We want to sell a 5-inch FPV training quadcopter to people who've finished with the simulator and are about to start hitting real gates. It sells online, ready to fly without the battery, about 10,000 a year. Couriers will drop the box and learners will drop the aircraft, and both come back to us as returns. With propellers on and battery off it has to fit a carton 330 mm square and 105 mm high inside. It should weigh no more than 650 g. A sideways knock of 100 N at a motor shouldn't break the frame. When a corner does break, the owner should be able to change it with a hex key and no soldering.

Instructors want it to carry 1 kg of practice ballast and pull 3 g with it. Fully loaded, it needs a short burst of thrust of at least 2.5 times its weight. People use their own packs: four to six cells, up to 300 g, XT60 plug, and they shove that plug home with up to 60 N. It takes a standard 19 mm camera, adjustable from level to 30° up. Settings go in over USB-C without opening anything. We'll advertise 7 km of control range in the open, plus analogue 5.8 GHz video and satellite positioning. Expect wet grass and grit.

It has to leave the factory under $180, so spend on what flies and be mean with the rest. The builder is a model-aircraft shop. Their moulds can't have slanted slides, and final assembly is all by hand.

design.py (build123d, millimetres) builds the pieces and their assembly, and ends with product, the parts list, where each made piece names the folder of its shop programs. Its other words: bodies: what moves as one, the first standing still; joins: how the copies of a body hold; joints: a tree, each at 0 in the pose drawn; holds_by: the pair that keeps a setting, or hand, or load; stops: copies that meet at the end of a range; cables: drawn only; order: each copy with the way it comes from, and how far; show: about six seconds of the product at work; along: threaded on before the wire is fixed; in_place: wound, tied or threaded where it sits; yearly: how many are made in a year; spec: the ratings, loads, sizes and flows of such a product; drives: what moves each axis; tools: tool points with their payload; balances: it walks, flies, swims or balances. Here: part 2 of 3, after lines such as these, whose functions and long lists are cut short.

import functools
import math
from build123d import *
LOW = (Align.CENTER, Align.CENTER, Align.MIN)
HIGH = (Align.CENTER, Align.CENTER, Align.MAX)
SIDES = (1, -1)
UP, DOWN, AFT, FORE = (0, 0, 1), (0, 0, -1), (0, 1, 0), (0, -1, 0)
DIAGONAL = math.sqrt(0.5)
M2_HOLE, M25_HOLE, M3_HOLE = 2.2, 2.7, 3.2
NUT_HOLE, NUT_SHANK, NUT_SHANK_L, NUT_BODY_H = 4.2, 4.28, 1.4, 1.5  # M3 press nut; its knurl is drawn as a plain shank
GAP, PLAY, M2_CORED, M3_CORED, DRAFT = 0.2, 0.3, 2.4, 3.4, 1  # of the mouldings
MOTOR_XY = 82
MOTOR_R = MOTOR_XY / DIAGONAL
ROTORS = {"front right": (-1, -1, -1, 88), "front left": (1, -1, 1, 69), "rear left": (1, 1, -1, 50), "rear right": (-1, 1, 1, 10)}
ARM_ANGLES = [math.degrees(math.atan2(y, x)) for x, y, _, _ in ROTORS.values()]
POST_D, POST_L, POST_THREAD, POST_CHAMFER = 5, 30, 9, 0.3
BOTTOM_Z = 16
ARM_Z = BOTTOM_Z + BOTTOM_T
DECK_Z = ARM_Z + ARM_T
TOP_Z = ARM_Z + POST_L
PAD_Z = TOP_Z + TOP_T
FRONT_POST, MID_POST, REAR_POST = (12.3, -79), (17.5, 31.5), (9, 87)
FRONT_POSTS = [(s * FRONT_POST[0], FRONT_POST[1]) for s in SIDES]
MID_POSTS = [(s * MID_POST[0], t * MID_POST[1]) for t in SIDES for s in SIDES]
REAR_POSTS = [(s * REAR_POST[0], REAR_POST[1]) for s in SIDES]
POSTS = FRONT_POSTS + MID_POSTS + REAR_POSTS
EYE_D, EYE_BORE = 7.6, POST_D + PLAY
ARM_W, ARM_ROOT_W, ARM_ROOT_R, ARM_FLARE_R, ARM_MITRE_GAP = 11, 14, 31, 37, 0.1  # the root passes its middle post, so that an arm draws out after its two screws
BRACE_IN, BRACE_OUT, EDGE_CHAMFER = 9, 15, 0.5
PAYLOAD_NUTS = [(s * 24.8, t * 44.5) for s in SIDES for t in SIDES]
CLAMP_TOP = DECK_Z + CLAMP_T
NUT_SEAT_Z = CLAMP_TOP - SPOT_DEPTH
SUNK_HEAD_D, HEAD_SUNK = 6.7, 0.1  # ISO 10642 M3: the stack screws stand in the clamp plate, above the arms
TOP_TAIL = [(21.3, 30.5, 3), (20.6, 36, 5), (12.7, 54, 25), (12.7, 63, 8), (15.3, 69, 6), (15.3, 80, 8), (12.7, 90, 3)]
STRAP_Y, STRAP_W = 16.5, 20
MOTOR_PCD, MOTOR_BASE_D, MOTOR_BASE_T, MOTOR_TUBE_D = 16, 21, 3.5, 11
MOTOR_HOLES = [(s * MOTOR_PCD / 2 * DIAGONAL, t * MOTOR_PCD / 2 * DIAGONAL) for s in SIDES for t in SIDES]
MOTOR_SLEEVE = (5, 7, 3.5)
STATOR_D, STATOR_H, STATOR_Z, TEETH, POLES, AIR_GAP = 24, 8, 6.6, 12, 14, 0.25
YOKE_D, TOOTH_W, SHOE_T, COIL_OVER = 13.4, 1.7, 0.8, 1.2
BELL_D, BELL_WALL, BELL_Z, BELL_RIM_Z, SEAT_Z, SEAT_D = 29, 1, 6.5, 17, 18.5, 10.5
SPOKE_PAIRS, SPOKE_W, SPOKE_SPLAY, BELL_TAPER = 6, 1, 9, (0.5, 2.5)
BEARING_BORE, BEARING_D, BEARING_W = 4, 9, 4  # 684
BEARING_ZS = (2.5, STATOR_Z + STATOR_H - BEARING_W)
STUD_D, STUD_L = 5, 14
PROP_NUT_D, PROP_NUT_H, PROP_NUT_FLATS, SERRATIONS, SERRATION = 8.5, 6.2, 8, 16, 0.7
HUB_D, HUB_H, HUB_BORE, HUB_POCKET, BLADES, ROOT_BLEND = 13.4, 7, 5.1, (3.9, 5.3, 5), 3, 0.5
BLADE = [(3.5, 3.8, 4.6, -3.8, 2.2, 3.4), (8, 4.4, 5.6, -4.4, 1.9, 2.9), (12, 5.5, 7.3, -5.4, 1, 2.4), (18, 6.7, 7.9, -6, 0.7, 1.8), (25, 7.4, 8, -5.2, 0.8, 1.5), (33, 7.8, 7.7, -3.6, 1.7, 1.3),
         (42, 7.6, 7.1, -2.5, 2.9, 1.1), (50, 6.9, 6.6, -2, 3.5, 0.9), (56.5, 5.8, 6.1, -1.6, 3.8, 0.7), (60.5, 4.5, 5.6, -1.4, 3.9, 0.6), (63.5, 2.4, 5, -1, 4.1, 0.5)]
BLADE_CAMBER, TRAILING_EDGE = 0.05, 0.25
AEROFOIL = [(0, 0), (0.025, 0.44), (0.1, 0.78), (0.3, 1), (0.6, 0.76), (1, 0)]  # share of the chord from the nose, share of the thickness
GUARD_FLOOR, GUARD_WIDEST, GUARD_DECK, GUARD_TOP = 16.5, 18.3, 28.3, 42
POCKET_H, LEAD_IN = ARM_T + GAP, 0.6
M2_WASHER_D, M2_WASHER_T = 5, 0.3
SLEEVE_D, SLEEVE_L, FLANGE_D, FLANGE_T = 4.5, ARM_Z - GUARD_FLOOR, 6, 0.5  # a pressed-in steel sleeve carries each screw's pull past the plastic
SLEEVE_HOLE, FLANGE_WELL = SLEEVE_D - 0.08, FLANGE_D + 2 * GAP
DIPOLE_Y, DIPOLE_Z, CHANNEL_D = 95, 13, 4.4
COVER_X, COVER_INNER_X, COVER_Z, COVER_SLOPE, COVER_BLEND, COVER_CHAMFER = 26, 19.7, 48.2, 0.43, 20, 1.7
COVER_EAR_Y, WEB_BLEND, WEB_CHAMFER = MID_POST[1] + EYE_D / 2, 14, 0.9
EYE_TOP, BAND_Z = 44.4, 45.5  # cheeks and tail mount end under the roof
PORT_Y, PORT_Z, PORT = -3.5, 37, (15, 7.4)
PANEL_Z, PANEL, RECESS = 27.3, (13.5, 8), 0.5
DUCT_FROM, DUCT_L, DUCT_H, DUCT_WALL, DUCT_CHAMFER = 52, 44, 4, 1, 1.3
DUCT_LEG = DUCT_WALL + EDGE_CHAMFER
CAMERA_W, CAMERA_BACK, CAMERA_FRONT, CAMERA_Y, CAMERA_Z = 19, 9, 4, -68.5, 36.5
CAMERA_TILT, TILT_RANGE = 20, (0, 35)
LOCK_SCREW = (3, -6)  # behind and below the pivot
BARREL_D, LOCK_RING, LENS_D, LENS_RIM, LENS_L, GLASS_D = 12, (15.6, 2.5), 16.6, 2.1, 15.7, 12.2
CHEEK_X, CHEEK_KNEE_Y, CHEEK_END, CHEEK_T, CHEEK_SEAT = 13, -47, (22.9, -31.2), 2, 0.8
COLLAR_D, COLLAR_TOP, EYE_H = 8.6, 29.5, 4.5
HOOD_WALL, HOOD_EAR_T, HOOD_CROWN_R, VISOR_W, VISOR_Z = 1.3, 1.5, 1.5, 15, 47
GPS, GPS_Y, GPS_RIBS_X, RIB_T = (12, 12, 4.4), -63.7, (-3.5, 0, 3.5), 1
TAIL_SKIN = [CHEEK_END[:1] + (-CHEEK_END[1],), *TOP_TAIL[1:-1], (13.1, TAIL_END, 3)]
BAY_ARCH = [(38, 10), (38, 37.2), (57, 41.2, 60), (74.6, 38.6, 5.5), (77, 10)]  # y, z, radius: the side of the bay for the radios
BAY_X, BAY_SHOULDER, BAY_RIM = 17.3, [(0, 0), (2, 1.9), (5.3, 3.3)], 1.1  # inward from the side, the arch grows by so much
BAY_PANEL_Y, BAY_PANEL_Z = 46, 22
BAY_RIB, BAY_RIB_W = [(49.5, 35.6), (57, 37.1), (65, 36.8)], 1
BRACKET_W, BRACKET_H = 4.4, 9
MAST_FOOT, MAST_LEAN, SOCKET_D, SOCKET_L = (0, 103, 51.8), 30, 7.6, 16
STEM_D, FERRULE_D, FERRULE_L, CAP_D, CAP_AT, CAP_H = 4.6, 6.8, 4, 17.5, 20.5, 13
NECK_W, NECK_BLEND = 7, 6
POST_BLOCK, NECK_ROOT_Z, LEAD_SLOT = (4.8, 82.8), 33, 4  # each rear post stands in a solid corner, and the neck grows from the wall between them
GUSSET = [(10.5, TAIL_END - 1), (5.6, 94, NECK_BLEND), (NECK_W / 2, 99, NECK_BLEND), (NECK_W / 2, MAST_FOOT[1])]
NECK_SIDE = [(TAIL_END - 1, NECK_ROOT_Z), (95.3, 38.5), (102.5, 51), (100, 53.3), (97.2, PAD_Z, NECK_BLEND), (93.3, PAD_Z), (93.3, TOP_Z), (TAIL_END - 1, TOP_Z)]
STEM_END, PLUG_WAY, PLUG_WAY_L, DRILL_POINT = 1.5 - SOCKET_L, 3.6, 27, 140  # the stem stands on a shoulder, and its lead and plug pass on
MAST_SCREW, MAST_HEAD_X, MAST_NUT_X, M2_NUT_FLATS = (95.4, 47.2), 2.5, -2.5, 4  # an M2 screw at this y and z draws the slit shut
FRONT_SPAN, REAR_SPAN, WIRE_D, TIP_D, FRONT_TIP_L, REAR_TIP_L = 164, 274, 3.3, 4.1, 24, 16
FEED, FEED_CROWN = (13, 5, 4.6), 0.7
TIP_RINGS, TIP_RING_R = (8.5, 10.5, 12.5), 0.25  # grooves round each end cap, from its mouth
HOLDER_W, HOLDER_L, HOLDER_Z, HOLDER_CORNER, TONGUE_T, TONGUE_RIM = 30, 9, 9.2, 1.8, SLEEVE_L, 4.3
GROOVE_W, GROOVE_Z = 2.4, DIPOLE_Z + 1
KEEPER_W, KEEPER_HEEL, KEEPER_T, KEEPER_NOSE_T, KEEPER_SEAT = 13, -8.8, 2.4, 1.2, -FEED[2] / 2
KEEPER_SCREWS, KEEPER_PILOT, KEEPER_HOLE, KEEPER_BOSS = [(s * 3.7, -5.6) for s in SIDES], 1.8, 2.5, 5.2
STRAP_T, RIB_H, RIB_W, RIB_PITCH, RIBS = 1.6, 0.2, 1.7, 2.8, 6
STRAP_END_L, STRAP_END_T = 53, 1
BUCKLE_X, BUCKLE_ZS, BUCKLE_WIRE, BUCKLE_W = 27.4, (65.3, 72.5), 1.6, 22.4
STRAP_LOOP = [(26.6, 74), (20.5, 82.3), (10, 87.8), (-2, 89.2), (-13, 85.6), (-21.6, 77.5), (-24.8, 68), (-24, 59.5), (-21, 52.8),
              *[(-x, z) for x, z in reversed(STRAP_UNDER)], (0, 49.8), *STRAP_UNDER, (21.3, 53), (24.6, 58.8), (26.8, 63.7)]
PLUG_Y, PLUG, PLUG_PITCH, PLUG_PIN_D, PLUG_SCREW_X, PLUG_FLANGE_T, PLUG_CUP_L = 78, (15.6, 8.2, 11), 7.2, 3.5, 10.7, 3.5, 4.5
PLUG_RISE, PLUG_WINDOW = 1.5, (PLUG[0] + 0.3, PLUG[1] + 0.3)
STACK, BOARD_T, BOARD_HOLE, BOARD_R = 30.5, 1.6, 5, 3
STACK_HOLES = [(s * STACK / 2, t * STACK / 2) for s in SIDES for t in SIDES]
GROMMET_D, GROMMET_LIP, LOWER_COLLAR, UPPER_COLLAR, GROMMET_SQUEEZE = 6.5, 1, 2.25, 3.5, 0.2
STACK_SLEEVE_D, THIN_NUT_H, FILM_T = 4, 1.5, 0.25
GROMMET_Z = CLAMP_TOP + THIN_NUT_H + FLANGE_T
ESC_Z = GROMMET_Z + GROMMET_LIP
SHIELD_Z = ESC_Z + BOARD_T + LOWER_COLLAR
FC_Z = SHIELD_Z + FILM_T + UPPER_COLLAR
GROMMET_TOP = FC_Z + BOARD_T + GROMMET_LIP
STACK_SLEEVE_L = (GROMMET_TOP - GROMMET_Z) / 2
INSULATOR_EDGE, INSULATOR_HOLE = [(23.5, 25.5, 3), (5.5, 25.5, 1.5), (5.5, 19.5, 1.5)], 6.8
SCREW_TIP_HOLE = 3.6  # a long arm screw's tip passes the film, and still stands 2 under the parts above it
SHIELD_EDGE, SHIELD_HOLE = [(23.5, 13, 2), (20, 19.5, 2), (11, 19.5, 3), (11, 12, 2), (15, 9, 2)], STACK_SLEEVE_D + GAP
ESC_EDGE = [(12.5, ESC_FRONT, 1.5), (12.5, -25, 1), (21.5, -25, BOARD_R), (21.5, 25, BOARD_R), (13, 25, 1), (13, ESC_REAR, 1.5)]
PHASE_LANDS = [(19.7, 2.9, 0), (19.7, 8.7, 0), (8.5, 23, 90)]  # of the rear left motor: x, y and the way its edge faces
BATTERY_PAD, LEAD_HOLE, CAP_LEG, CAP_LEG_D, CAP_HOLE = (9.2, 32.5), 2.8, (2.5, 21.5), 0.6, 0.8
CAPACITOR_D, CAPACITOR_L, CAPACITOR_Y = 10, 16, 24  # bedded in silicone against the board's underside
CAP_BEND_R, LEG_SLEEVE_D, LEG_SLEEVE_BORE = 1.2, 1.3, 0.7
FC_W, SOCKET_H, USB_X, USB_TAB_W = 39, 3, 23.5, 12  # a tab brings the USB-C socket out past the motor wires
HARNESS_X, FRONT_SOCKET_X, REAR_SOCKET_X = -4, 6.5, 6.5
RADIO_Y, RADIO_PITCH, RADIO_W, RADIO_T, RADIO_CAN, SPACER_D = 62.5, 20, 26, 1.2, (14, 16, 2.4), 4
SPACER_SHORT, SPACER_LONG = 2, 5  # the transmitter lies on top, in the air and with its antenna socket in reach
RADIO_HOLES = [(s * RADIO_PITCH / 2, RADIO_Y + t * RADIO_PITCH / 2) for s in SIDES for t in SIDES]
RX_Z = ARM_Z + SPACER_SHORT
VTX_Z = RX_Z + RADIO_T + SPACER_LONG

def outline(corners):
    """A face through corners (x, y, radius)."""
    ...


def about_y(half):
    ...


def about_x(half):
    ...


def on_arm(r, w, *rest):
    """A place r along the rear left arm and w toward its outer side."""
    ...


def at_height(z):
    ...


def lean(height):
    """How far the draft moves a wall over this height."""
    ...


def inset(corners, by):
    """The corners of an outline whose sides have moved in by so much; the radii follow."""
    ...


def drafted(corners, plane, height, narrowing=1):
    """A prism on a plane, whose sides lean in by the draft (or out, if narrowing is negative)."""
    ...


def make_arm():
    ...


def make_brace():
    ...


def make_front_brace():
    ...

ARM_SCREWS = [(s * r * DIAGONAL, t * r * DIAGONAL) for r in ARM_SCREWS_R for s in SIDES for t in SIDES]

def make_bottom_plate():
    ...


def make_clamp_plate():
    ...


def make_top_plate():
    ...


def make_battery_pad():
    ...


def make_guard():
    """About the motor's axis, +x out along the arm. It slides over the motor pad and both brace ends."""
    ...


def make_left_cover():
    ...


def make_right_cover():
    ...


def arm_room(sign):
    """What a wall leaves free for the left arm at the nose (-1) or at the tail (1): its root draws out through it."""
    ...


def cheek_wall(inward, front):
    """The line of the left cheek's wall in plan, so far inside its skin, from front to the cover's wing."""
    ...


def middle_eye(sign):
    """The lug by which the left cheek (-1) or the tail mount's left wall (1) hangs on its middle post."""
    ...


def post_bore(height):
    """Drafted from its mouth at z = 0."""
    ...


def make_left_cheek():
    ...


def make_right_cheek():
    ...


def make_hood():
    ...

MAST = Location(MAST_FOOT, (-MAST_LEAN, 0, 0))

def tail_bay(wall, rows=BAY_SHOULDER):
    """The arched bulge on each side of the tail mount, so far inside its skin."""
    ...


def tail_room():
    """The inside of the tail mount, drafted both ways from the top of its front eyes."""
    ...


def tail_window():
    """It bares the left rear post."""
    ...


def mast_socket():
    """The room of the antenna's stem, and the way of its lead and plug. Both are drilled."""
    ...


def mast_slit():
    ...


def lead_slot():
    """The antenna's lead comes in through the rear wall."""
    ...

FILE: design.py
def make_tail_mount(drilled=True):
    end = cheek_wall(CHEEK_T, 0)[-1]
    with BuildPart() as tail:
        with BuildSketch(at_height(ARM_Z)):
            add(outline(about_y([(end[0] - 1, -end[1] - 1), *TAIL_SKIN])))
        extrude(amount=POST_L)
        add(tail_bay(0))
        split(bisect_by=at_height(ARM_Z))
        # Neck and socket of the video antenna
        with BuildPart():
            with BuildSketch(at_height(NECK_ROOT_Z)):
                add(outline(about_y(GUSSET)))
            extrude(amount=POST_L)
            with BuildSketch(Plane.YZ):
                add(outline(NECK_SIDE))
            extrude(amount=BAY_X, both=True, mode=Mode.INTERSECT)
        with BuildPart() as socket:
            with Locations(MAST):
                Cylinder(SOCKET_D / 2, SOCKET_L, align=HIGH)
            fillet(socket.edges().filter_by(GeomType.CIRCLE), 0.6)
        add(tail_room(), mode=Mode.SUBTRACT)
        with Locations((0, COVER_EAR_Y + PLAY, EYE_TOP)):
            Box(2 * COVER_X, 20, POST_L, align=(Align.CENTER, Align.MAX, Align.MIN), mode=Mode.SUBTRACT)
        # Eyes on the middle posts, and windows at the rear ones
        for feature, mode in ((middle_eye(1), Mode.ADD), (tail_window(), Mode.SUBTRACT), (arm_room(1), Mode.SUBTRACT)):
            add(feature, mode=mode)
            mirror(feature, about=Plane.YZ, mode=mode)
        with Locations(*[Plane((x, y, EYE_TOP), z_dir=DOWN) for x, y in MID_POSTS[:2]]):
            add(post_bore(EYE_H), mode=Mode.SUBTRACT)
        with Locations(*REAR_POSTS):
            Hole(EYE_BORE / 2)
        # Two brackets seat the battery plug's flange until it is screwed to the top plate
        seat, near, wall = TOP_Z - PLUG_FLANGE_T, PLUG[0] / 2 + PLAY, TOP_TAIL[5][0] - 1
        with BuildSketch(Plane.XZ.offset(-PLUG_Y + 1)):
            for s in SIDES:
                add(outline([(s * near, seat), (s * near, seat - 2.5), (s * wall, seat - BRACKET_H), (s * wall, seat)]))
        extrude(amount=BRACKET_W / 2, both=True)
        with Locations(*[(s * PLUG_SCREW_X, PLUG_Y, seat) for s in SIDES]):
            Box(M3_CORED, 2 * BRACKET_W, 1, align=HIGH, mode=Mode.SUBTRACT)
        # Arched panel on each side of the bay, with a rib under its arch
        with BuildLine(Plane.XY, mode=Mode.PRIVATE) as rib:
            ThreePointArc(*BAY_RIB)
        for s in SIDES:
            with BuildSketch(Plane.YZ.offset(s * BAY_X)):
                add(outline(inset(BAY_ARCH, BAY_RIM)))
                with Locations((BAY_PANEL_Y, BAY_PANEL_Z)):
                    RectangleRounded(2 * POST_L, POST_L, 1.5, align=Align.MIN, mode=Mode.INTERSECT)
                SlotArc(rib.edge(), BAY_RIB_W, mode=Mode.SUBTRACT)
            extrude(amount=-s * RECESS, mode=Mode.SUBTRACT)
        # The slit socket clamps the antenna's stem; the screw's head and its nut are sunk in the neck
        for way in (mast_slit(), lead_slot(), *[mast_socket()] * drilled):
            add(way, mode=Mode.SUBTRACT)
        with Locations(Plane.YZ.shift_origin((0, *MAST_SCREW))):
            Cylinder(M2_CORED / 2, 2 * NECK_W, mode=Mode.SUBTRACT)
            with Locations((0, 0, MAST_HEAD_X)):
                Cylinder(M2_NUT_FLATS / 2 + 0.1, NECK_W, align=LOW, mode=Mode.SUBTRACT)
        with BuildSketch(Plane.YZ.offset(MAST_NUT_X)):
            with Locations(MAST_SCREW):
                RegularPolygon(M2_NUT_FLATS / 2 + 0.05, 6, major_radius=False, rotation=90)
        extrude(amount=-NECK_W, mode=Mode.SUBTRACT)
    return tail.part


def keeper_outline():
    """Its heel narrows to pass between the rear holder's post screws."""
    return about_y([(KEEPER_W / 2, FEED[1] / 2, 0.5), (KEEPER_W / 2, KEEPER_SCREWS[0][1], 3), (KEEPER_W / 2 - 1.5, KEEPER_HEEL, 1.5)])


def dipole_holder(post_x, post_y, rise):
    """About the dipole's middle, the aircraft toward -y. Two post screws hold its tongue under the bottom plate."""
    top, low, reach = BOTTOM_Z - DIPOLE_Z, HOLDER_Z - DIPOLE_Z, abs(post_y) - DIPOLE_Y
    window, slot, under = FEED[1] / 2 + GAP, WIRE_D / 2 + 0.1, top - TONGUE_T
    block = about_x(about_y([(HOLDER_W / 2, HOLDER_L / 2 - HOLDER_CORNER), (HOLDER_W / 2 - HOLDER_CORNER, HOLDER_L / 2)]))
    oblong = lambda x, y: about_x(about_y([(x, y)]))
    with BuildPart() as holder:
        add(drafted(block, at_height(top - EDGE_CHAMFER), low + EDGE_CHAMFER - top))
        with BuildPart() as cap:
            with BuildSketch(at_height(top - 2 * EDGE_CHAMFER)):
                add(outline(block))
            extrude(amount=rise + 2 * EDGE_CHAMFER)
            chamfer(cap.edges().group_by(Axis.Z)[-1], EDGE_CHAMFER)
            split(bisect_by=at_height(top - EDGE_CHAMFER))
        with BuildSketch(at_height(under)):
            add(outline(about_y([(post_x + TONGUE_RIM, reach - TONGUE_RIM, 3.8), (post_x + TONGUE_RIM, reach + 3, 2), (HOLDER_W / 2 - 2.5, -HOLDER_L / 2 + 1)])))
        extrude(amount=TONGUE_T)
        # Seat for the keeper, and the bosses of its screws
        with Locations(*[(x, y, KEEPER_SEAT) for x, y in KEEPER_SCREWS]):
            Cone(KEEPER_BOSS / 2, KEEPER_BOSS / 2 + lean(under - KEEPER_SEAT), under - KEEPER_SEAT, align=LOW)
        with Locations((0, window, KEEPER_SEAT)):
            Box(KEEPER_W + 2 * GAP, HOLDER_L, KEEPER_T, align=(Align.CENTER, Align.MAX, Align.MAX), mode=Mode.SUBTRACT)
        with Locations(*KEEPER_SCREWS):
            Hole(KEEPER_PILOT / 2)
        # Window for the feed block; the slots for the wire and for the coaxial lead open downward
        add(drafted(oblong(FEED[0] / 2 + GAP, window), at_height(top - EDGE_CHAMFER), low - top, -1), mode=Mode.SUBTRACT)
        add(drafted(oblong(FEED[0] / 2 + GAP, window), at_height(top - EDGE_CHAMFER), top, -1), mode=Mode.SUBTRACT)
        with BuildSketch(Plane.YZ):
            Circle(slot)
            add(outline(about_y([(slot + LEAD_IN, low), (slot + lean(low), low + LEAD_IN), (slot, 0)])))
        extrude(amount=HOLDER_W, both=True, mode=Mode.SUBTRACT)
        add(drafted([(s * GROOVE_W / 2, y) for s, y in ((-1, 0), (1, 0), (1, -HOLDER_W), (-1, -HOLDER_W))], at_height(GROOVE_Z - DIPOLE_Z + 0.7), -HOLDER_L, -1), mode=Mode.SUBTRACT)
        with Locations(*[(s * post_x, reach) for s in SIDES]):
            Hole(SLEEVE_HOLE / 2)
    return holder.part


def make_keeper():
    """In its holder's axes. The nose is ramped, so that grass slides past it."""
    nose, low = FEED[1] / 2, KEEPER_SEAT - KEEPER_T
    with BuildPart() as keeper:
        with BuildSketch(at_height(low)):
            add(outline(keeper_outline()))
        extrude(amount=KEEPER_T)
        with BuildSketch(Plane.YZ):
            Polygon((-1, low), (nose, low), (nose, KEEPER_SEAT - KEEPER_NOSE_T), align=None)
        extrude(amount=KEEPER_W, both=True, mode=Mode.SUBTRACT)
        with Locations(*KEEPER_SCREWS):
            Hole(KEEPER_HOLE / 2)
    return keeper.part


def make_front_holder():
    return dipole_holder(*FRONT_POST, rise=1)


def make_rear_holder():
    return dipole_holder(*REAR_POST, rise=0)


DUCT_SECTION = about_y([(ARM_W / 2 - DUCT_LEG - 0.7, DUCT_H - DUCT_WALL), (ARM_W / 2 - DUCT_LEG, DUCT_H - DUCT_WALL - 0.7), (ARM_W / 2 - DUCT_LEG, 0),
                        (ARM_W / 2, 0), (ARM_W / 2, DUCT_H - DUCT_CHAMFER), (ARM_W / 2 - DUCT_CHAMFER, DUCT_H)])


def make_wire_cover():
    with BuildPart() as duct:
        with BuildSketch(Plane.YZ):
            add(outline(DUCT_SECTION))
        extrude(amount=DUCT_L)
    return duct.part


def make_speed_controller():
    with BuildPart() as board:
        extrude(outline(about_y(ESC_EDGE)), BOARD_T)
        for places, d in ((STACK_HOLES, BOARD_HOLE), (about_y([CAP_LEG]), CAP_HOLE), (about_y([BATTERY_PAD]), LEAD_HOLE)):
            with Locations(*places):
                Hole(d / 2)
    return board.part


def make_flight_controller():
    with BuildPart() as board:
        with BuildSketch():
            half = FC_W / 2
            add(outline([(half, half, BOARD_R), (-half, half, BOARD_R), (-half, -half, BOARD_R), (half, -half, BOARD_R), (half, PORT_Y - USB_TAB_W / 2, 1), (USB_X, PORT_Y - USB_TAB_W / 2, 0.5),
                         (USB_X, PORT_Y + USB_TAB_W / 2, 0.5), (half, PORT_Y + USB_TAB_W / 2, 1)]))
        extrude(amount=BOARD_T)
        with Locations(*STACK_HOLES):
            Hole(BOARD_HOLE / 2)
    return board.part


def make_insulator():
    with BuildPart() as film:
        extrude(outline(about_x(about_y(INSULATOR_EDGE))), FILM_T)
        for places, d in ((STACK_HOLES, INSULATOR_HOLE), (ARM_SCREWS, SCREW_TIP_HOLE)):
            with Locations(*places):
                Hole(d / 2)
    return film.part


def make_phase_shield():
    """The left one, about the stack's middle. It hangs on two sleeves, between the grommets."""
    with BuildPart() as film:
        extrude(outline(about_x(SHIELD_EDGE)), FILM_T)
        with Locations(*STACK_HOLES[:2]):
            Hole(SHIELD_HOLE / 2)
    return film.part


# Bought units


def blade_section(station, sense):
    """A cambered aerofoil with a round nose and a fine trailing edge."""
    r, lead, lead_z, trail, trail_z, thick = station
    nose, chord = Vector(r, sense * lead, lead_z), Vector(0, sense * (trail - lead), trail_z - lead_z)
    up = Vector(0, sense * chord.Z, -sense * chord.Y).normalized()
    skin = lambda side: [nose + chord * f + up * (4 * f * (1 - f) * BLADE_CAMBER * chord.length + side * (t * thick + f * TRAILING_EDGE) / 2) for f, t in AEROFOIL]
    points = skin(1)[:0:-1] + skin(-1)
    shares = [-math.sqrt(f) for f, _ in AEROFOIL[:0:-1]] + [math.sqrt(f) for f, _ in AEROFOIL]
    return Face(Wire([Edge.make_spline(points, parameters=shares), Edge.make_line(points[-1], points[0])]))


@functools.cache
def propeller(sense):
    inner, outer, depth = HUB_POCKET
    with BuildPart() as blade:
        loft([blade_section(station, sense) for station in BLADE])
    with BuildPart() as prop:
        Cylinder(HUB_D / 2, HUB_H, align=LOW, rotation=(0, 0, 180 / BLADES))
        with PolarLocations(0, BLADES):
            add(blade.part)
        fillet([e for e in prop.edges().filter_by(GeomType.BSPLINE) if e.length > HUB_D / 2 and abs(math.hypot((e @ 0.5).X, (e @ 0.5).Y) - HUB_D / 2) < 0.01], ROOT_BLEND)
        Hole(HUB_BORE / 2)
        with BuildSketch(at_height(HUB_H)):  # cored between the blades
            for k in range(BLADES):
                with BuildLine(mode=Mode.PRIVATE) as arc:
                    CenterArc((0, 0), (inner + outer) / 2, 360 / BLADES * k + 30, 60)
                SlotArc(arc.edge(), outer - inner)
        extrude(amount=-depth, mode=Mode.SUBTRACT)
    return prop.part


def make_propeller_cw():
    return propeller(-1)


def make_propeller_ccw():
    return propeller(1)


def make_propeller_nut():
    """Round, with two flats for an 8 mm spanner, a serrated foot, and its rim rolled over the nylon ring."""
    r = PROP_NUT_D / 2
    with BuildPart() as part:
        with BuildSketch(Plane.XZ):
            add(outline([(STUD_D / 2, 0), (r, 0), (r, PROP_NUT_H, 0.9), (r - 1.1, PROP_NUT_H), (r - 1.1, PROP_NUT_H - 0.5), (STUD_D / 2, PROP_NUT_H - 0.5)]))
        revolve(axis=Axis.Z)
        Box(PROP_NUT_FLATS, 2 * PROP_NUT_D, PROP_NUT_H, align=LOW, mode=Mode.INTERSECT)
        with PolarLocations(r, SERRATIONS, 180 / SERRATIONS):
            Box(SERRATION, SERRATION, SERRATION, align=LOW, rotation=(0, 0, 45), mode=Mode.SUBTRACT)
    return part.part


def make_post():
    with BuildPart() as post:
        Cylinder(POST_D / 2, POST_L, align=LOW)
        chamfer(post.edges().filter_by(GeomType.CIRCLE), POST_CHAMFER)
        with Locations(Plane.XY, Plane((0, 0, POST_L), z_dir=DOWN)):
            Cylinder(1.5, POST_THREAD, align=LOW, mode=Mode.SUBTRACT)  # M3
    return post.part


def make_motor_base():
    with BuildPart() as base:
        with BuildSketch():
            Circle(MOTOR_BASE_D / 2)
            with Locations((MOTOR_BASE_D / 2 + 1, 0), (0, MOTOR_BASE_D / 2 + 1), (0, -MOTOR_BASE_D / 2 - 1)):
                Circle(4, mode=Mode.SUBTRACT)
        extrude(amount=MOTOR_BASE_T)
        with Locations((-MOTOR_BASE_D / 2 - 1, 0, 0)):  # sleeve where the three leads leave
            Box(*MOTOR_SLEEVE, align=LOW)
        Cylinder(MOTOR_TUBE_D / 2, STATOR_Z + STATOR_H, align=LOW)
        Hole(BEARING_D / 2 - 0.6)
        Cylinder(BEARING_D / 2, BEARING_ZS[0] + BEARING_W, align=LOW, mode=Mode.SUBTRACT)
        with Locations((0, 0, BEARING_ZS[1])):
            Cylinder(BEARING_D / 2, BEARING_W, align=LOW, mode=Mode.SUBTRACT)
        with Locations(*MOTOR_HOLES):
            Hole(1.5)
    return base.part


def stator_outline():
    with BuildSketch() as lamination:
        Circle(STATOR_D / 2)
        Circle(STATOR_D / 2 - SHOE_T, mode=Mode.SUBTRACT)
        with PolarLocations(STATOR_D / 2, TEETH, 180 / TEETH):
            Rectangle(3, 1.4, mode=Mode.SUBTRACT)
        with PolarLocations((YOKE_D + STATOR_D - SHOE_T) / 4 - 0.2, TEETH):
            Rectangle((STATOR_D - SHOE_T - YOKE_D) / 2 + 0.4, TOOTH_W)
        Circle(YOKE_D / 2)
        Circle(MOTOR_TUBE_D / 2, mode=Mode.SUBTRACT)
    return lamination.sketch


def make_motor_stator():
    with BuildPart() as stator:
        with BuildSketch(at_height(STATOR_Z)):
            add(stator_outline())
        extrude(amount=STATOR_H)
    return stator.part


def make_motor_windings():
    inner, outer = YOKE_D / 2 + 0.2, STATOR_D / 2 - SHOE_T - 0.4
    with BuildPart() as coil:
        for r in (inner, outer):
            with BuildSketch(Plane.YZ.offset(r)):
                with Locations((0, STATOR_Z + STATOR_H / 2)):
                    RectangleRounded(2 * r * math.tan(math.pi / TEETH) - 0.5, STATOR_H + 2 * COIL_OVER, 1.3)
        loft()
        with Locations((inner, 0, STATOR_Z)):
            Box(STATOR_D, TOOTH_W, STATOR_H, align=LOW, mode=Mode.SUBTRACT)
    with BuildPart() as windings:
        with Locations((0, 0, STATOR_Z - COIL_OVER - 0.4)):  # the ring of leads from coil to coil
            Cylinder(inner + 1.5, 0.8, align=LOW)
            Cylinder(inner + 0.3, 0.8, align=LOW, mode=Mode.SUBTRACT)
        with PolarLocations(0, TEETH):
            add(coil.part)
    return windings.part


def make_motor_bearing():
    with BuildPart() as bearing:
        Cylinder(BEARING_D / 2, BEARING_W, align=LOW)
        Hole(BEARING_BORE / 2)
    return bearing.part

def make_motor_bell():
    r, stack_top = BELL_D / 2, STATOR_Z + STATOR_H
    with BuildPart() as bell:
        with BuildSketch(Plane.XZ):
            add(outline([(r - BELL_WALL, BELL_Z), (r - BELL_TAPER[0], BELL_Z), (r, BELL_Z + BELL_TAPER[1], 4), (r, BELL_RIM_Z, 1.3), (r - 1.5, BELL_RIM_Z), (SEAT_D / 2, SEAT_Z - 0.4), (SEAT_D / 2, SEAT_Z), (STUD_D / 2, SEAT_Z),
                         (STUD_D / 2, stack_top + 0.8), (SEAT_D / 2 - 1, stack_top + 0.8), (SEAT_D / 2, SEAT_Z - 1.8), (r - 1.5, BELL_RIM_Z - 1), (r - BELL_WALL, BELL_RIM_Z - 1.5)]))
        revolve(axis=Axis.Z)
        with BuildSketch(at_height(stack_top)):
            Circle(r - 1.6)
            Circle(SEAT_D / 2 + 0.2, mode=Mode.SUBTRACT)
            for k in range(SPOKE_PAIRS):
                for s in SIDES:
                    with Locations(Rot(0, 0, 360 / SPOKE_PAIRS * k) * Pos(r * 0.62, s * 1.9) * Rot(0, 0, s * SPOKE_SPLAY)):
                        Rectangle(r * 0.75, SPOKE_W, mode=Mode.SUBTRACT)
        extrude(amount=SEAT_Z, mode=Mode.SUBTRACT)
    return bell.part


def make_motor_magnets():
    outer, inner = BELL_D / 2 - BELL_WALL, STATOR_D / 2 + AIR_GAP
    with BuildPart() as magnets:
        with BuildSketch(at_height(STATOR_Z)):
            Circle(outer)
            Circle(inner, mode=Mode.SUBTRACT)
            with PolarLocations(inner, POLES):
                Rectangle(2 * (outer - inner) - 0.5, 0.9, mode=Mode.SUBTRACT)
        extrude(amount=STATOR_H)
    return magnets.part


def make_motor_shaft():
    """Hollow steel shaft, with the screw and washer under it that keep the bell on."""
    low, high = BEARING_ZS[0], STATOR_Z + STATOR_H
    with BuildPart() as shaft:
        with BuildSketch(Plane.XZ):
            add(outline([(0, low - 1.8), (2.3, low - 1.8), (2.3, low - 0.5), (2.8, low - 0.5), (2.8, low), (BEARING_BORE / 2, low), (BEARING_BORE / 2, high), (2.8, high), (2.8, high + 0.8),
                         (STUD_D / 2, high + 0.8), (STUD_D / 2, SEAT_Z + STUD_L - 0.5), (STUD_D / 2 - 0.5, SEAT_Z + STUD_L), (1.2, SEAT_Z + STUD_L), (1.2, SEAT_Z), (0, SEAT_Z)]))
        revolve(axis=Axis.Z)
    return shaft.part


CAMERA_HOLES = [(0, 0), LOCK_SCREW]


def make_camera():
    """About its pivot, looking along -y."""
    with BuildPart() as camera:
        with Locations((0, (CAMERA_BACK - CAMERA_FRONT) / 2, 0)):
            Box(CAMERA_W, CAMERA_BACK + CAMERA_FRONT, CAMERA_W)
        fillet(camera.edges().filter_by(Axis.Y), 1.5)
        with BuildSketch():
            add(outline([(0, -CAMERA_FRONT), (LOCK_RING[0] / 2, -CAMERA_FRONT), (LOCK_RING[0] / 2, -CAMERA_FRONT - LOCK_RING[1]), (BARREL_D / 2, -CAMERA_FRONT - LOCK_RING[1]), (BARREL_D / 2, LENS_RIM - LENS_L),
                         (LENS_D / 2, LENS_RIM - LENS_L, 0.5), (LENS_D / 2, -LENS_L, 0.5), (LENS_D / 2 - 1.2, -LENS_L), (LENS_D / 2 - 1.4, 0.5 - LENS_L), (GLASS_D / 2, 0.7 - LENS_L), (GLASS_D / 2, 2 - LENS_L), (0, 2 - LENS_L)]))
        revolve(axis=Axis.Y)
        with Locations((0, CAMERA_BACK, 5.5)):  # socket of its three-way lead
            Box(5, 5, 2.6, mode=Mode.SUBTRACT)
        with Locations(*[(s * CAMERA_W / 2, y, z) for s in SIDES for y, z in CAMERA_HOLES]):
            Cylinder(1, 8, rotation=(0, 90, 0), mode=Mode.SUBTRACT)
    return camera.part


def make_lens():
    with BuildPart() as lens:
        with BuildSketch():
            with BuildLine():
                Polyline((0, -LENS_L - 0.8), (0, 2 - LENS_L), (GLASS_D / 2, 2 - LENS_L), (GLASS_D / 2, 0.7 - LENS_L))
                TangentArc((0, -LENS_L - 0.8), (GLASS_D / 2, 0.7 - LENS_L), tangent=(1, 0))
            make_face()
        revolve(axis=Axis.Y)
    return lens.part


def dipole(span, tip):
    with BuildPart() as antenna:
        Box(*FEED)
        fillet(antenna.edges().filter_by(Axis.Y), 2)
        with BuildSketch(Plane.XZ):
            with Locations((0, FEED[2] / 2 + FEED_CROWN - 2)):
                Ellipse(FEED[0] / 2 - 1.5, 2)
        extrude(amount=FEED[1] / 2, both=True)
        Cylinder(WIRE_D / 2, span - 1, rotation=(0, 90, 0))
        with Locations(*[(s * (span - tip) / 2, 0, 0) for s in SIDES]):
            Cylinder(TIP_D / 2, tip, rotation=(0, 90, 0))
        chamfer([e for e in antenna.edges().filter_by(GeomType.CIRCLE) if abs(e.radius - TIP_D / 2) < 0.01], 0.3)
        with BuildSketch():
            with Locations(*[(s * (span / 2 - tip + x), TIP_D / 2) for s in SIDES for x in TIP_RINGS]):
                Circle(TIP_RING_R)
        revolve(axis=Axis.X, mode=Mode.SUBTRACT)
    return antenna.part


def make_front_dipole():
    return dipole(FRONT_SPAN, FRONT_TIP_L)


def make_rear_dipole():
    return dipole(REAR_SPAN, REAR_TIP_L)


def make_video_antenna():
    with BuildPart() as antenna:
        with BuildSketch(Plane.XZ):
            add(outline([(0, STEM_END), (STEM_D / 2 - 0.2, STEM_END), (STEM_D / 2, STEM_END + 0.2),
                         (STEM_D / 2, CAP_AT - FERRULE_L), (FERRULE_D / 2, CAP_AT - FERRULE_L, 0.4), (FERRULE_D / 2, CAP_AT),
                         (CAP_D / 2, CAP_AT, 1), (CAP_D / 2, CAP_AT + 3), (CAP_D / 2 - 0.2, CAP_AT + 3.2), (CAP_D / 2 - 0.4, CAP_AT + CAP_H, 1.5), (0, CAP_AT + CAP_H)]))
        revolve(axis=Axis.Z)
    return antenna.part


def strap_band(proud):
    """The loop and its folded end, grown by proud on both faces."""
    middle = Edge.make_spline([(x, z, 0) for x, z in STRAP_LOOP])
    half, fold = STRAP_T / 2 + proud, STRAP_END_L / middle.length
    side = lambda out, start, end: [middle @ t + (middle % t).cross(Vector(0, 0, out)) for t in (start + (end - start) * k / 60 for k in range(61))]
    runs = [side(half + STRAP_END_T, 0, fold), side(half, fold, 1), side(-half, 1, 0)]
    with BuildSketch() as band:
        with BuildLine():
            for before, points in zip(runs[-1:] + runs, runs):
                Line(before[-1], points[0])
                Spline(*points)
        make_face()
    return band.sketch


def make_strap():
    with BuildPart() as strap:
        with BuildSketch(Plane.XZ):
            add(strap_band(0))
            with Locations(*[(BUCKLE_X, z) for z in BUCKLE_ZS]):
                Circle(BUCKLE_WIRE / 2 + 1.3)
        extrude(amount=STRAP_W / 2, both=True)
        with BuildSketch(*[Plane.XZ.offset((k - (RIBS - 1) / 2) * RIB_PITCH) for k in range(RIBS)]):  # ribs of grip rubber
            add(strap_band(RIB_H))
            with Locations(*[(BUCKLE_X, z) for z in BUCKLE_ZS]):
                Circle(BUCKLE_WIRE / 2 + 1.3 + RIB_H)
        extrude(amount=RIB_W / 2, both=True)
        with Locations(*[(BUCKLE_X, 0, z) for z in BUCKLE_ZS]):
            Cylinder(BUCKLE_WIRE / 2, STRAP_W, rotation=(90, 0, 0), mode=Mode.SUBTRACT)
    return strap.part


def make_buckle():
    with BuildPart() as buckle:
        with BuildSketch(Plane.YZ):
            RectangleRounded(BUCKLE_W + BUCKLE_WIRE + 1, BUCKLE_ZS[1] - BUCKLE_ZS[0] + BUCKLE_WIRE, BUCKLE_WIRE + 0.7)
            RectangleRounded(BUCKLE_W - BUCKLE_WIRE + 1, BUCKLE_ZS[1] - BUCKLE_ZS[0] - BUCKLE_WIRE, 0.7, mode=Mode.SUBTRACT)
        extrude(amount=BUCKLE_WIRE / 2, both=True)
        fillet([e for e in buckle.edges() if abs(e.center().X) > 0.1], BUCKLE_WIRE / 2 - 0.01)
    return buckle.part


def make_battery_plug():
    """Its flange bears under the top plate, and its shroud rises into the plate's window."""
    w, l, h = PLUG
    with BuildPart() as plug:
        with BuildSketch(at_height(PLUG_RISE)):
            RectangleRounded(w, l, 1.2)
        extrude(amount=-h - PLUG_RISE)
        with BuildSketch():
            SlotCenterToCenter(2 * PLUG_SCREW_X, 5)
        extrude(amount=-PLUG_FLANGE_T)
        with BuildSketch(at_height(PLUG_RISE)):  # XT60 key: the square end is plus, the end with cut corners minus
            add(outline(about_x([(1 - w / 2, l / 2 - 2.9), (3 - w / 2, l / 2 - 0.9), (w / 2 - 1, l / 2 - 0.9)])))
        extrude(amount=-8, mode=Mode.SUBTRACT)
        for x, d in ((PLUG_SCREW_X, 2.5), (PLUG_PITCH / 2, PLUG_PIN_D)):
            with Locations((x, 0), (-x, 0)):
                Hole(d / 2)
    return plug.part


def make_plug_pin():
    with BuildPart() as pin:
        with Locations((0, 0, PLUG_RISE - 0.2)):
            Cylinder(PLUG_PIN_D / 2, PLUG_RISE - 0.2 + PLUG[2] + PLUG_CUP_L, align=HIGH)
        fillet(pin.edges().sort_by(Axis.Z)[-1], 1)
        Box(0.4, PLUG_PIN_D, 10, mode=Mode.SUBTRACT)
    return pin.part


def capacitor_leg(d, start, rise):
    """Out of the can's sealed end and up to the speed controller."""
    reach = CAP_LEG[1] - CAPACITOR_Y
    with BuildPart() as leg:
        with BuildLine():
            FilletPolyline((0, start, 0), (0, reach, 0), (0, reach, rise), radius=CAP_BEND_R)
        with BuildSketch(Plane((0, start, 0), z_dir=(0, -1, 0))):
            Circle(d / 2)
        sweep()
    return leg.part


def make_capacitor():
    """Lying along y from its sealed end."""
    leg = capacitor_leg(CAP_LEG_D, 0.5, CAPACITOR_D / 2 + BOARD_T + 0.6)
    with BuildPart() as can:
        with Locations((0, CAPACITOR_L / 2, 0)):
            Cylinder(CAPACITOR_D / 2, CAPACITOR_L, rotation=(90, 0, 0))
        fillet(can.edges().filter_by(GeomType.CIRCLE), 0.6)
        with Locations(*[(s * CAP_LEG[0], 0, 0) for s in SIDES]):
            add(leg)
    return can.part


def make_leg_sleeve():
    """It covers a leg from the can to the board."""
    outside, bore = (capacitor_leg(d, 0, CAPACITOR_D / 2) for d in (LEG_SLEEVE_D, LEG_SLEEVE_BORE))
    with BuildPart() as sleeve:
        add(outside)
        add(bore, mode=Mode.SUBTRACT)
    return sleeve.part


def radio(socket_x, ways, coax_places):
    """A shielded board with a JST SH socket at its front edge, and coaxial sockets."""
    with BuildPart() as module:
        with BuildSketch():
            RectangleRounded(RADIO_W, RADIO_W, 2)
        extrude(amount=RADIO_T)
        with Locations((0, 0, RADIO_T)):
            Box(*RADIO_CAN, align=LOW)
        with Locations((socket_x, 2 - RADIO_W / 2, RADIO_T)):
            Box(ways + 2, 4, 2.7, align=LOW)
        with Locations(*[(x, y, RADIO_T) for x, y in coax_places]):
            Cylinder(1.2, 2, align=LOW)
        with GridLocations(RADIO_PITCH, RADIO_PITCH, 2, 2):
            Hole(M2_HOLE / 2)
    return module.part


RADIO_SOCKET_X, COAX_X, COAX_Y = 4.2, 3, RADIO_W / 2 - 1.8


def make_video_transmitter():
    return radio(-RADIO_SOCKET_X, 5, [(0, COAX_Y)])


def make_receiver():
    return radio(RADIO_SOCKET_X, 4, [(COAX_X, COAX_Y), (-COAX_X, -COAX_Y)])


def make_positioning_module():
    with BuildPart() as module:
        Box(GPS[0], GPS[1], 2.2, align=LOW)
        Box(GPS[0] - 0.6, GPS[1] - 0.6, GPS[2], align=LOW)  # ceramic patch
    return module.part


def ring(d, bore, height):
    with BuildPart() as part:
        Cylinder(d / 2, height, align=LOW)
        Hole(bore / 2)
    return part.part


def flanged_sleeve(d, length, flange):
    """A knurl is drawn as a plain shank"""
    with BuildPart() as sleeve:
        Cylinder(d / 2, length, align=HIGH)
        chamfer(sleeve.edges().sort_by(Axis.Z)[0], (d - M3_HOLE) / 8)
        Cylinder(flange / 2, FLANGE_T, align=LOW)
        Hole(M3_HOLE / 2)
    return sleeve.part


def grommet(collar):
    """Its lip is drawn free, into the sleeve's flange."""
    with BuildPart() as part:
        with Locations((0, 0, -GROMMET_SQUEEZE)):
            Cylinder(GROMMET_D / 2, GROMMET_SQUEEZE + GROMMET_LIP + BOARD_T + collar, align=LOW)
        with Locations((0, 0, GROMMET_LIP)):
            add(ring(2 * GROMMET_D, BOARD_HOLE, BOARD_T), mode=Mode.SUBTRACT)
        Hole(STACK_SLEEVE_D / 2)
    return part.part


def tapping_screw():
    """Pan head, 2.2 x 6.5, for plastics."""
    with BuildPart() as screw:
        with BuildSketch(Plane.XZ):
            add(outline([(0, -6.5), (0.2, -6.5), (1.1, -4.7), (1.1, 0), (2.1, 0), (2.1, 1.8, 0.8), (0, 1.8)]))
        revolve(axis=Axis.Z)
        with BuildSketch(at_height(1.8)):
            Rectangle(2.2, 0.5)
            Rectangle(0.5, 2.2)
        extrude(amount=-1, mode=Mode.SUBTRACT)
    return screw.part


def button_screw(d, length):
    """ISO 7380."""
    head, height, key = {2.5: (4.7, 1.4, 1.5), 3: (5.7, 1.65, 2)}[d]
    with BuildPart() as screw:
        with BuildSketch(Plane.XZ):
            with BuildLine():
                Polyline((key * 0.62, height), (0, height), (0, -length), (d / 2 - 0.35, -length), (d / 2, 0.35 - length), (d / 2, 0), (head / 2, 0), (head / 2, 0.25))
                RadiusArc((key * 0.62, height), (head / 2, 0.25), head * 0.55)
            make_face()
        revolve(axis=Axis.Z)
        with BuildSketch(at_height(height)):
            RegularPolygon(key / 2, 6, major_radius=False)
        extrude(amount=-1.1, mode=Mode.SUBTRACT)
    return screw.part


def countersunk_screw(length):
    """ISO 10642 M3."""
    with BuildPart() as screw:
        with BuildSketch(Plane.XZ):
            Polygon((0, 0), (0, -length), (1.2, -length), (1.5, 0.3 - length), (1.5, 1.5 - SUNK_HEAD_D / 2), (SUNK_HEAD_D / 2, 0), align=None)
        revolve(axis=Axis.Z)
        with BuildSketch():
            RegularPolygon(1, 6, major_radius=False)
        extrude(amount=-1.1, mode=Mode.SUBTRACT)
    return screw.part


def cap_screw(d, length):
    """ISO 4762."""
    head, key = {2: (3.8, 1.5), 2.5: (4.5, 2)}[d]
    with BuildPart() as screw:
        Cylinder(head / 2, d, align=LOW)
        Cylinder(d / 2, length, align=HIGH)
        chamfer([screw.edges().sort_by(Axis.Z)[k] for k in (0, -1)], 0.2)
        with BuildSketch(at_height(d)):
            RegularPolygon(key / 2, 6, major_radius=False)
        extrude(amount=-1.1, mode=Mode.SUBTRACT)
    return screw.part


def nut(d, flats, height, overall=0):
    """ISO 4032 or 4035, or with an overall height ISO 10511."""
    with BuildPart() as part:
        with BuildSketch():
            RegularPolygon(flats / 2, 6, major_radius=False)
        extrude(amount=height)
        with BuildSketch(Plane.XZ):
            add(outline([(0, 0), (flats / 2, 0), (flats * 0.6, flats * 0.07), (flats * 0.6, height - flats * 0.07), (flats / 2, height), (0, height)]))
        revolve(axis=Axis.Z, mode=Mode.INTERSECT)
        if overall:
            Cylinder(flats * 0.47, overall, align=LOW)
            fillet(part.edges().sort_by(Axis.Z)[-1], flats * 0.06)
            with Locations((0, 0, overall)):  # the rim is rolled over the nylon ring
                Cylinder(flats * 0.39, flats * 0.06, align=HIGH, mode=Mode.SUBTRACT)
        Hole(d / 2)
    return part.part


def make_press_nut():
    with BuildPart() as part:
        Cylinder(3.15, NUT_BODY_H, align=LOW)
        Cylinder(NUT_SHANK / 2, NUT_SHANK_L, align=HIGH)
        Hole(1.5)
    return part.part


UPSIDE_DOWN = Rot(180, 0, 0)
ARMS = [Rot(0, 0, a) for a in ARM_ANGLES]
MOTORS = [arm * Pos(MOTOR_R, 0, DECK_Z) for arm in ARMS]
SPINNERS = [Location((x * MOTOR_XY, y * MOTOR_XY, DECK_Z), (0, 0, angle)) for x, y, _, angle in ROTORS.values()]
SENSES = [sense for _, _, sense, _ in ROTORS.values()]
CAMERA = Location((0, CAMERA_Y, CAMERA_Z), (-CAMERA_TILT, 0, 0))
CAMERA_SEATS = [CAMERA * Location((s * (CHEEK_X - CHEEK_SEAT), y, z), (0, 90 * s, 0)) for s in SIDES for y, z in CAMERA_HOLES]
MOTOR_SEATS = [m * Pos(u, v, GUARD_FLOOR - DECK_Z) * UPSIDE_DOWN for m in MOTORS for u, v in MOTOR_HOLES]
HOLDER_SEATS = [Pos(x, y, BOTTOM_Z - SLEEVE_L) * UPSIDE_DOWN for x, y in FRONT_POSTS + REAR_POSTS]
HOLDERS = [Location((0, -DIPOLE_Y, DIPOLE_Z), (0, 0, 180)), Pos(0, DIPOLE_Y, DIPOLE_Z)]
STACK_SEATS = [Pos(x, y) * end for end in (Pos(0, 0, GROMMET_Z) * UPSIDE_DOWN, Pos(0, 0, GROMMET_TOP)) for x, y in STACK_HOLES]

if __name__ == "__main__":
    arm, straight_brace, post, guard, wire_cover = make_arm(), make_brace(), make_post(), make_guard(), make_wire_cover()
    base, stator, windings, bearing = make_motor_base(), make_motor_stator(), make_motor_windings(), make_motor_bearing()
    bell, magnets, shaft = make_motor_bell(), make_motor_magnets(), make_motor_shaft()
    strap, buckle, press_nut, plug_pin = make_strap(), make_buckle(), make_press_nut(), make_plug_pin()
    lower_grommet, upper_grommet, stack_sleeve = grommet(LOWER_COLLAR), grommet(UPPER_COLLAR), flanged_sleeve(STACK_SLEEVE_D, STACK_SLEEVE_L, GROMMET_D)
    phase_shield, leg_sleeve, keeper, keeper_screw = make_phase_shield(), make_leg_sleeve(), make_keeper(), tapping_screw()
    m3x8, m3x12 = button_screw(3, 8), button_screw(3, 12)
    m2x6, m2x16, m25x6, m3x20 = cap_screw(2, 6), cap_screw(2, 16), cap_screw(2.5, 6), countersunk_screw(20)
    m2_lock_nut, m3_thin_nut, m3_nut, propeller_nut = nut(2, M2_NUT_FLATS, 1.6, 2.2), nut(3, 5.5, THIN_NUT_H), nut(3, 5.5, 2.4), make_propeller_nut()
    m2_washer, sleeve, hood_sleeve = ring(M2_WASHER_D, M2_HOLE, M2_WASHER_T), flanged_sleeve(SLEEVE_D, SLEEVE_L, FLANGE_D), ring(SLEEVE_D, M3_HOLE, HOOD_EAR_T)
    short_spacer, long_spacer = ring(SPACER_D, M2_HOLE, SPACER_SHORT), ring(SPACER_D, M2_HOLE, SPACER_LONG)
    assembly = Compound(children=[
        Pos(0, 0, BOTTOM_Z) * make_bottom_plate(),  # Bottom plate-1
        *[place * Pos(0, 0, ARM_Z) * arm for place in ARMS],  # Arm
        Pos(0, 0, DECK_Z) * make_clamp_plate(),  # Clamp plate-1
        *[Pos(x, y, NUT_SEAT_Z) * press_nut for x, y in ARM_SCREWS],  # Press nut
        *[Pos(x, y, ARM_Z) * press_nut for x, y in PAYLOAD_NUTS],  # Press nut
        *[Pos(x, y, BOTTOM_Z) * UPSIDE_DOWN * m3x12 for x, y in ARM_SCREWS],  # Arm screw
        *[Rot(0, 0, a) * Pos(0, MOTOR_XY, ARM_Z) * straight_brace for a in (-90, 0, 90)],  # Brace
        Rot(0, 0, 180) * Pos(0, MOTOR_XY, ARM_Z) * make_front_brace(),  # Front brace-1
        *[m * Pos(0, 0, -DECK_Z) * guard for m in MOTORS],  # Guard
        *[m * base for m in MOTORS],  # Motor base
        *[m * stator for m in MOTORS],  # Motor stator
        *[m * windings for m in MOTORS],  # Motor windings
        *[m * Pos(0, 0, z) * bearing for m in MOTORS for z in BEARING_ZS],  # Motor bearing
        *[m * bell for m in SPINNERS],  # Motor bell
        *[m * magnets for m in SPINNERS],  # Motor magnets
        *[m * shaft for m in SPINNERS],  # Motor shaft
        *[seat * sleeve for seat in MOTOR_SEATS],  # Motor sleeve
        *[seat * Pos(0, 0, FLANGE_T) * m3x12 for seat in MOTOR_SEATS],  # Motor screw
        *[m * Pos(0, 0, SEAT_Z) * make_propeller_cw() for m, sense in zip(SPINNERS, SENSES) if sense < 0],  # Propeller CW
        *[m * Pos(0, 0, SEAT_Z) * make_propeller_ccw() for m, sense in zip(SPINNERS, SENSES) if sense > 0],  # Propeller CCW
        *[m * Pos(0, 0, SEAT_Z + HUB_H) * propeller_nut for m in SPINNERS],  # Propeller nut
        *[place * Pos(DUCT_FROM, 0, DECK_Z) * wire_cover for place in ARMS],  # Wire cover
        *[Pos(x, y, ARM_Z) * post for x, y in POSTS],  # Post
        *[Pos(x, y, BOTTOM_Z) * UPSIDE_DOWN * m3x8 for x, y in MID_POSTS],  # Post screw
        *[Pos(x, y, PAD_Z + HOOD_EAR_T) * m3x8 for x, y in FRONT_POSTS],  # Post screw
        *[Pos(x, y, PAD_Z) * m3x8 for x, y in MID_POSTS + REAR_POSTS],  # Post screw
        *[seat * sleeve for seat in HOLDER_SEATS],  # Holder sleeve
        *[seat * Pos(0, 0, FLANGE_T) * m3x12 for seat in HOLDER_SEATS],  # Holder screw
        HOLDERS[0] * make_front_holder(),  # Front holder-1
        HOLDERS[1] * make_rear_holder(),  # Rear holder-1
        *[place * keeper for place in HOLDERS],  # Keeper
        *[place * Pos(x, y, KEEPER_SEAT - KEEPER_T) * UPSIDE_DOWN * keeper_screw for place in HOLDERS for x, y in KEEPER_SCREWS],  # Keeper screw
        Pos(0, -DIPOLE_Y, DIPOLE_Z) * make_front_dipole(),  # Front dipole-1
        Pos(0, DIPOLE_Y, DIPOLE_Z) * make_rear_dipole(),  # Rear dipole-1
        *[Pos(x, y, DECK_Z + HEAD_SUNK) * UPSIDE_DOWN * m3x20 for x, y in STACK_HOLES],  # Stack screw
        *[Pos(x, y, CLAMP_TOP) * m3_thin_nut for x, y in STACK_HOLES],  # Stack nut
        Pos(0, 0, CLAMP_TOP) * make_insulator(),  # Insulator-1
        *[seat * stack_sleeve for seat in STACK_SEATS],  # Stack sleeve
        *[Pos(x, y, GROMMET_Z) * lower_grommet for x, y in STACK_HOLES],  # Grommet
        *[Rot(0, 0, a) * Pos(0, 0, SHIELD_Z) * phase_shield for a in (0, 180)],  # Phase shield
        *[Pos(x, y, GROMMET_TOP) * UPSIDE_DOWN * upper_grommet for x, y in STACK_HOLES],  # Tall grommet
        *[Pos(x, y, GROMMET_TOP + FLANGE_T) * m3_nut for x, y in STACK_HOLES],  # Stack top nut
        Pos(0, 0, ESC_Z) * make_speed_controller(),  # Speed controller-1
        Pos(0, CAPACITOR_Y, ESC_Z - CAPACITOR_D / 2) * make_capacitor(),  # Capacitor-1
        *[Pos(s * CAP_LEG[0], CAPACITOR_Y, ESC_Z - CAPACITOR_D / 2) * leg_sleeve for s in SIDES],  # Leg sleeve
        Pos(0, 0, FC_Z) * make_flight_controller(),  # Flight controller-1
        *[Pos(x, y, BOTTOM_Z) * UPSIDE_DOWN * m2x16 for x, y in RADIO_HOLES],  # Radio screw
        *[Pos(x, y, ARM_Z) * short_spacer for x, y in RADIO_HOLES],  # Radio spacer
        *[Pos(x, y, RX_Z + RADIO_T) * long_spacer for x, y in RADIO_HOLES],  # Receiver spacer
        *[Pos(x, y, VTX_Z + RADIO_T) * m2_lock_nut for x, y in RADIO_HOLES],  # Radio nut
        Pos(0, RADIO_Y, VTX_Z) * make_video_transmitter(),  # Video transmitter-1
        Pos(0, RADIO_Y, RX_Z) * make_receiver(),  # Receiver-1
        Pos(0, 0, 0) * make_left_cheek(),  # Left cheek-1
        Pos(0, 0, 0) * make_right_cheek(),  # Right cheek-1
        CAMERA * make_camera(),  # Camera-1
        CAMERA * make_lens(),  # Lens-1
        *[seat * m2_washer for seat in CAMERA_SEATS],  # Camera washer
        *[seat * Pos(0, 0, M2_WASHER_T) * m2x6 for seat in CAMERA_SEATS],  # Camera screw
        Pos(0, 0, 0) * make_tail_mount(),  # Tail mount-1
        MAST * make_video_antenna(),  # Video antenna-1
        Location((MAST_HEAD_X, *MAST_SCREW), (0, 90, 0)) * cap_screw(2, 8),  # Mast screw-1
        Location((MAST_NUT_X, *MAST_SCREW), (0, -90, 0)) * m2_lock_nut,  # Mast nut-1
        Pos(0, 0, 0) * make_left_cover(),  # Left cover-1
        Pos(0, 0, 0) * make_right_cover(),  # Right cover-1
        Pos(0, 0, TOP_Z) * make_top_plate(),  # Top plate-1
        Pos(0, 0, 0) * make_hood(),  # Hood-1
        *[Pos(x, y, PAD_Z) * hood_sleeve for x, y in FRONT_POSTS],  # Hood sleeve
        Pos(0, GPS_Y, PAD_Z + GAP) * make_positioning_module(),  # Positioning module-1
        Pos(0, PLUG_Y, TOP_Z) * make_battery_plug(),  # Battery plug-1
        *[Pos(s * PLUG_PITCH / 2, PLUG_Y, TOP_Z) * plug_pin for s in SIDES],  # Plug pin
        *[Pos(s * PLUG_SCREW_X, PLUG_Y, PAD_Z) * m25x6 for s in SIDES],  # Plug screw
        Pos(0, 0, PAD_Z) * make_battery_pad(),  # Battery pad-1
        *[Pos(0, s * STRAP_Y, 0) * strap for s in SIDES],  # Strap
        *[Pos(BUCKLE_X, s * STRAP_Y, sum(BUCKLE_ZS) / 2) * buckle for s in SIDES],  # Buckle
    ])


def copies(name, count, first=1):
    return [f"{name}-{k}" for k in range(first, first + count)]


def made(name, material, finish):
    return {name: {"folder": name.lower().replace(" ", "_"), "material": material, "finish": finish}}


def thread(male, d, pitch, start, end):
    return {"male": male, "d": d, "pitch": pitch, "from": list(start), "to": list(end)}


def cable(d, colour, *points):
    """Through (place, direction) on the frame, or (body, place, direction)."""
    return {"d": d, "finish": f"{colour} rubber", "through": [[p[0] if len(p) == 3 else "frame", list(p[-2]), list(p[-1])] for p in points]}


def put(names, way=None, travel=None):
    return {"put": [names] if isinstance(names, str) else names, **({"from": list(way), "travel": travel} if way else {})}


PHASE_D, POWER_D, FLAT_D, COAX_D = 1.8, 4.2, 1, 1.1  # 20 AWG, 12 AWG, flat 28 AWG, RF 1.13
ESC_TOP, FC_TOP = ESC_Z + BOARD_T, FC_Z + BOARD_T


def phase_wire(sx, sy, k):
    """From its land on the speed controller through the wing and the clear cover to the motor's sleeve. Each has a lane of its own and crosses no other land."""
    w, lift, lying, (x, y, _) = (1 - k) * 2, ESC_TOP + PHASE_D / 2, DECK_Z + PHASE_D / 2 + 0.2, PHASE_LANDS[k]
    outward = (DIAGONAL, DIAGONAL, 0)
    start = [[((x, y, lift), (1, 1, 0)), ((x + 2.9, y + 7, lift), AFT), ((x + 3.1, 16, lift - 0.4), (0.1, 1, 0))],
             [((x, y, lift), (0.1, 1, 0)), ((x + 0.8, 16, lift), (0.15, 1, 0))],
             [((x, y, lift), (1, 0, 0)), ((17, y, lift), (1, 0.15, 0))]][k]
    points = [*start, (on_arm(36, w, lift - 0.6), (DIAGONAL, DIAGONAL, -0.25)), (on_arm(DUCT_FROM, w, lying), outward), (on_arm(DUCT_FROM + DUCT_L, w, lying), outward),
              (on_arm(MOTOR_R - MOTOR_BASE_D / 2 - 1 - MOTOR_SLEEVE[0] / 2, w, lying + 0.3), outward)]
    return cable(PHASE_D, "black", *[[(sx * x, sy * y, z) for x, y, z in point] for point in points])


def power_lead(s, colour):
    """It rises from its hole in an arch, which lets the board float on its grommets and the plug be lifted aside."""
    return cable(POWER_D, colour, ((s * BATTERY_PAD[0], BATTERY_PAD[1], ESC_TOP), UP), ((s * 6.5, 47, TOP_Z - POWER_D), (-s * 0.15, 1, 0)),
                 ((s * PLUG_PITCH / 2, PLUG_Y - PLUG_PIN_D / 2, TOP_Z - PLUG[2] - PLUG_CUP_L + POWER_D / 2), (0, 1, 0.1)))


def radio_lead(s, z):
    return cable(FLAT_D, "black", ((s * REAR_SOCKET_X, FC_W / 2 - 1, FC_TOP + SOCKET_H / 2), AFT), ((s * 3, 33, 39), (0, 1, -0.4)), ((s * 3.5, 43.5, (z + 39) / 2), (0, 0.4, -1)),
                 ((s * RADIO_SOCKET_X, RADIO_Y - RADIO_W / 2, z + RADIO_T + 1.4), (0, 1, -0.3)))


CAMERA_SOCKET = tuple((CAMERA * Pos(0, CAMERA_BACK - 1.5, 5.5)).position)
CAMERA_AXIS = (0, math.cos(math.radians(CAMERA_TILT)), -math.sin(math.radians(CAMERA_TILT)))
MAST_AXIS = (0, math.sin(math.radians(MAST_LEAN)), math.cos(math.radians(MAST_LEAN)))
MAST_PLUG = tuple((MAST * Pos(0, 0, STEM_END)).position)
RX_COAX_Z, VTX_COAX_Z, UNDER_STACK_Z = RX_Z + RADIO_T + 1.4, VTX_Z + RADIO_T + 1.4, CLAMP_TOP + FILM_T + 0.6

MOTOR = "brushless outrunner motor 2408, 2200 KV, 40 A, shaft M5"
CAMERA_UNIT = "analogue FPV camera 19 mm, 1200 TVL, 5 V 0.6 W"
PLUG_UNIT = "XT60E-M panel plug, 60 A"
PROPELLER_UNIT = "three-blade propeller 5 x 4.3, clear polycarbonate, balanced, bore M5"
SLEEVE_UNIT = "flanged knurled steel compression limiter M3, 4.5 x 2.5"
STRAP_UNIT = "hook-and-loop battery strap 20 x 250 with steel buckle"
CARBON = ("phenolic laminate", "#2a2a2c plastic")
NYLON, SOFT = ("PA6", "#232427 plastic"), ("TPU", "#232427 plastic")
MOTOR_PARTS = [[f"Motor {part}-{k}" for part in ("base", "stator", "windings")] + copies("Motor bearing", 2, 2 * k - 1) for k in range(1, 5)]
ROTOR_PARTS = [[f"Motor {part}-{k}" for part in ("bell", "magnets", "shaft")] for k in range(1, 5)]
PROPELLERS = [f"Propeller {'CCW' if sense > 0 else 'CW'}-{SENSES[:k + 1].count(sense)}" for k, sense in enumerate(SENSES)]
CAMERA_PARTS = ["Camera-1", "Lens-1"]
RATED_NM, PEAK_NM, TOP_RPM = 0.11, 0.17, 30000  # 4.34 mN m an ampere, at 25 A and at 40 A; on six cells the firmware limits the speed
PLUG_AMPS, FULL_VOLTS = 60, 25.2  # from the battery, steady; six charged cells
PAYLOAD_KG, VOLTS, THRUST_N, PULL_G, PLUG_PUSH_N = 1, 22.2, 14, 3, 60

product = {
    "name": "Braced 5-inch FPV training quadcopter",
    "yearly": 10000,
    "pieces": {
        **{k: v for name in ("Arm", "Brace", "Front brace", "Bottom plate", "Clamp plate", "Top plate") for k, v in made(name, *CARBON).items()},
        **{k: v for name in ("Left cover", "Right cover", "Left cheek", "Right cheek", "Hood", "Front holder", "Rear holder", "Keeper") for k, v in made(name, *NYLON).items()},
        **made("Wire cover", "PC", "clear"), **made("Guard", *SOFT), **made("Tail mount", *SOFT), **made("Battery pad", "foam", "#303134 rubber"),
        **made("Insulator", "PET", "#2b2c30 plastic"), **made("Phase shield", "PET", "#2b2c30 plastic"),
        **made("Speed controller", "FR4", "black plastic"), **made("Flight controller", "FR4", "black plastic"),
        "Post": {"bought": "round aluminium standoff, 5 x 30, M3 female at both ends", "material": "aluminium 6061-T6", "finish": "dark grey anodised", "grams": 1.3,
                 "threads": [thread(False, 3, 0.5, (0, 0, 0), (0, 0, POST_THREAD)), thread(False, 3, 0.5, (0, 0, POST_L), (0, 0, POST_L - POST_THREAD))]},
        **{f"Propeller {hand}": {"bought": f"{PROPELLER_UNIT}, {hand}", "material": "PC", "finish": "clear", "grams": 3.5} for hand in ("CW", "CCW")},
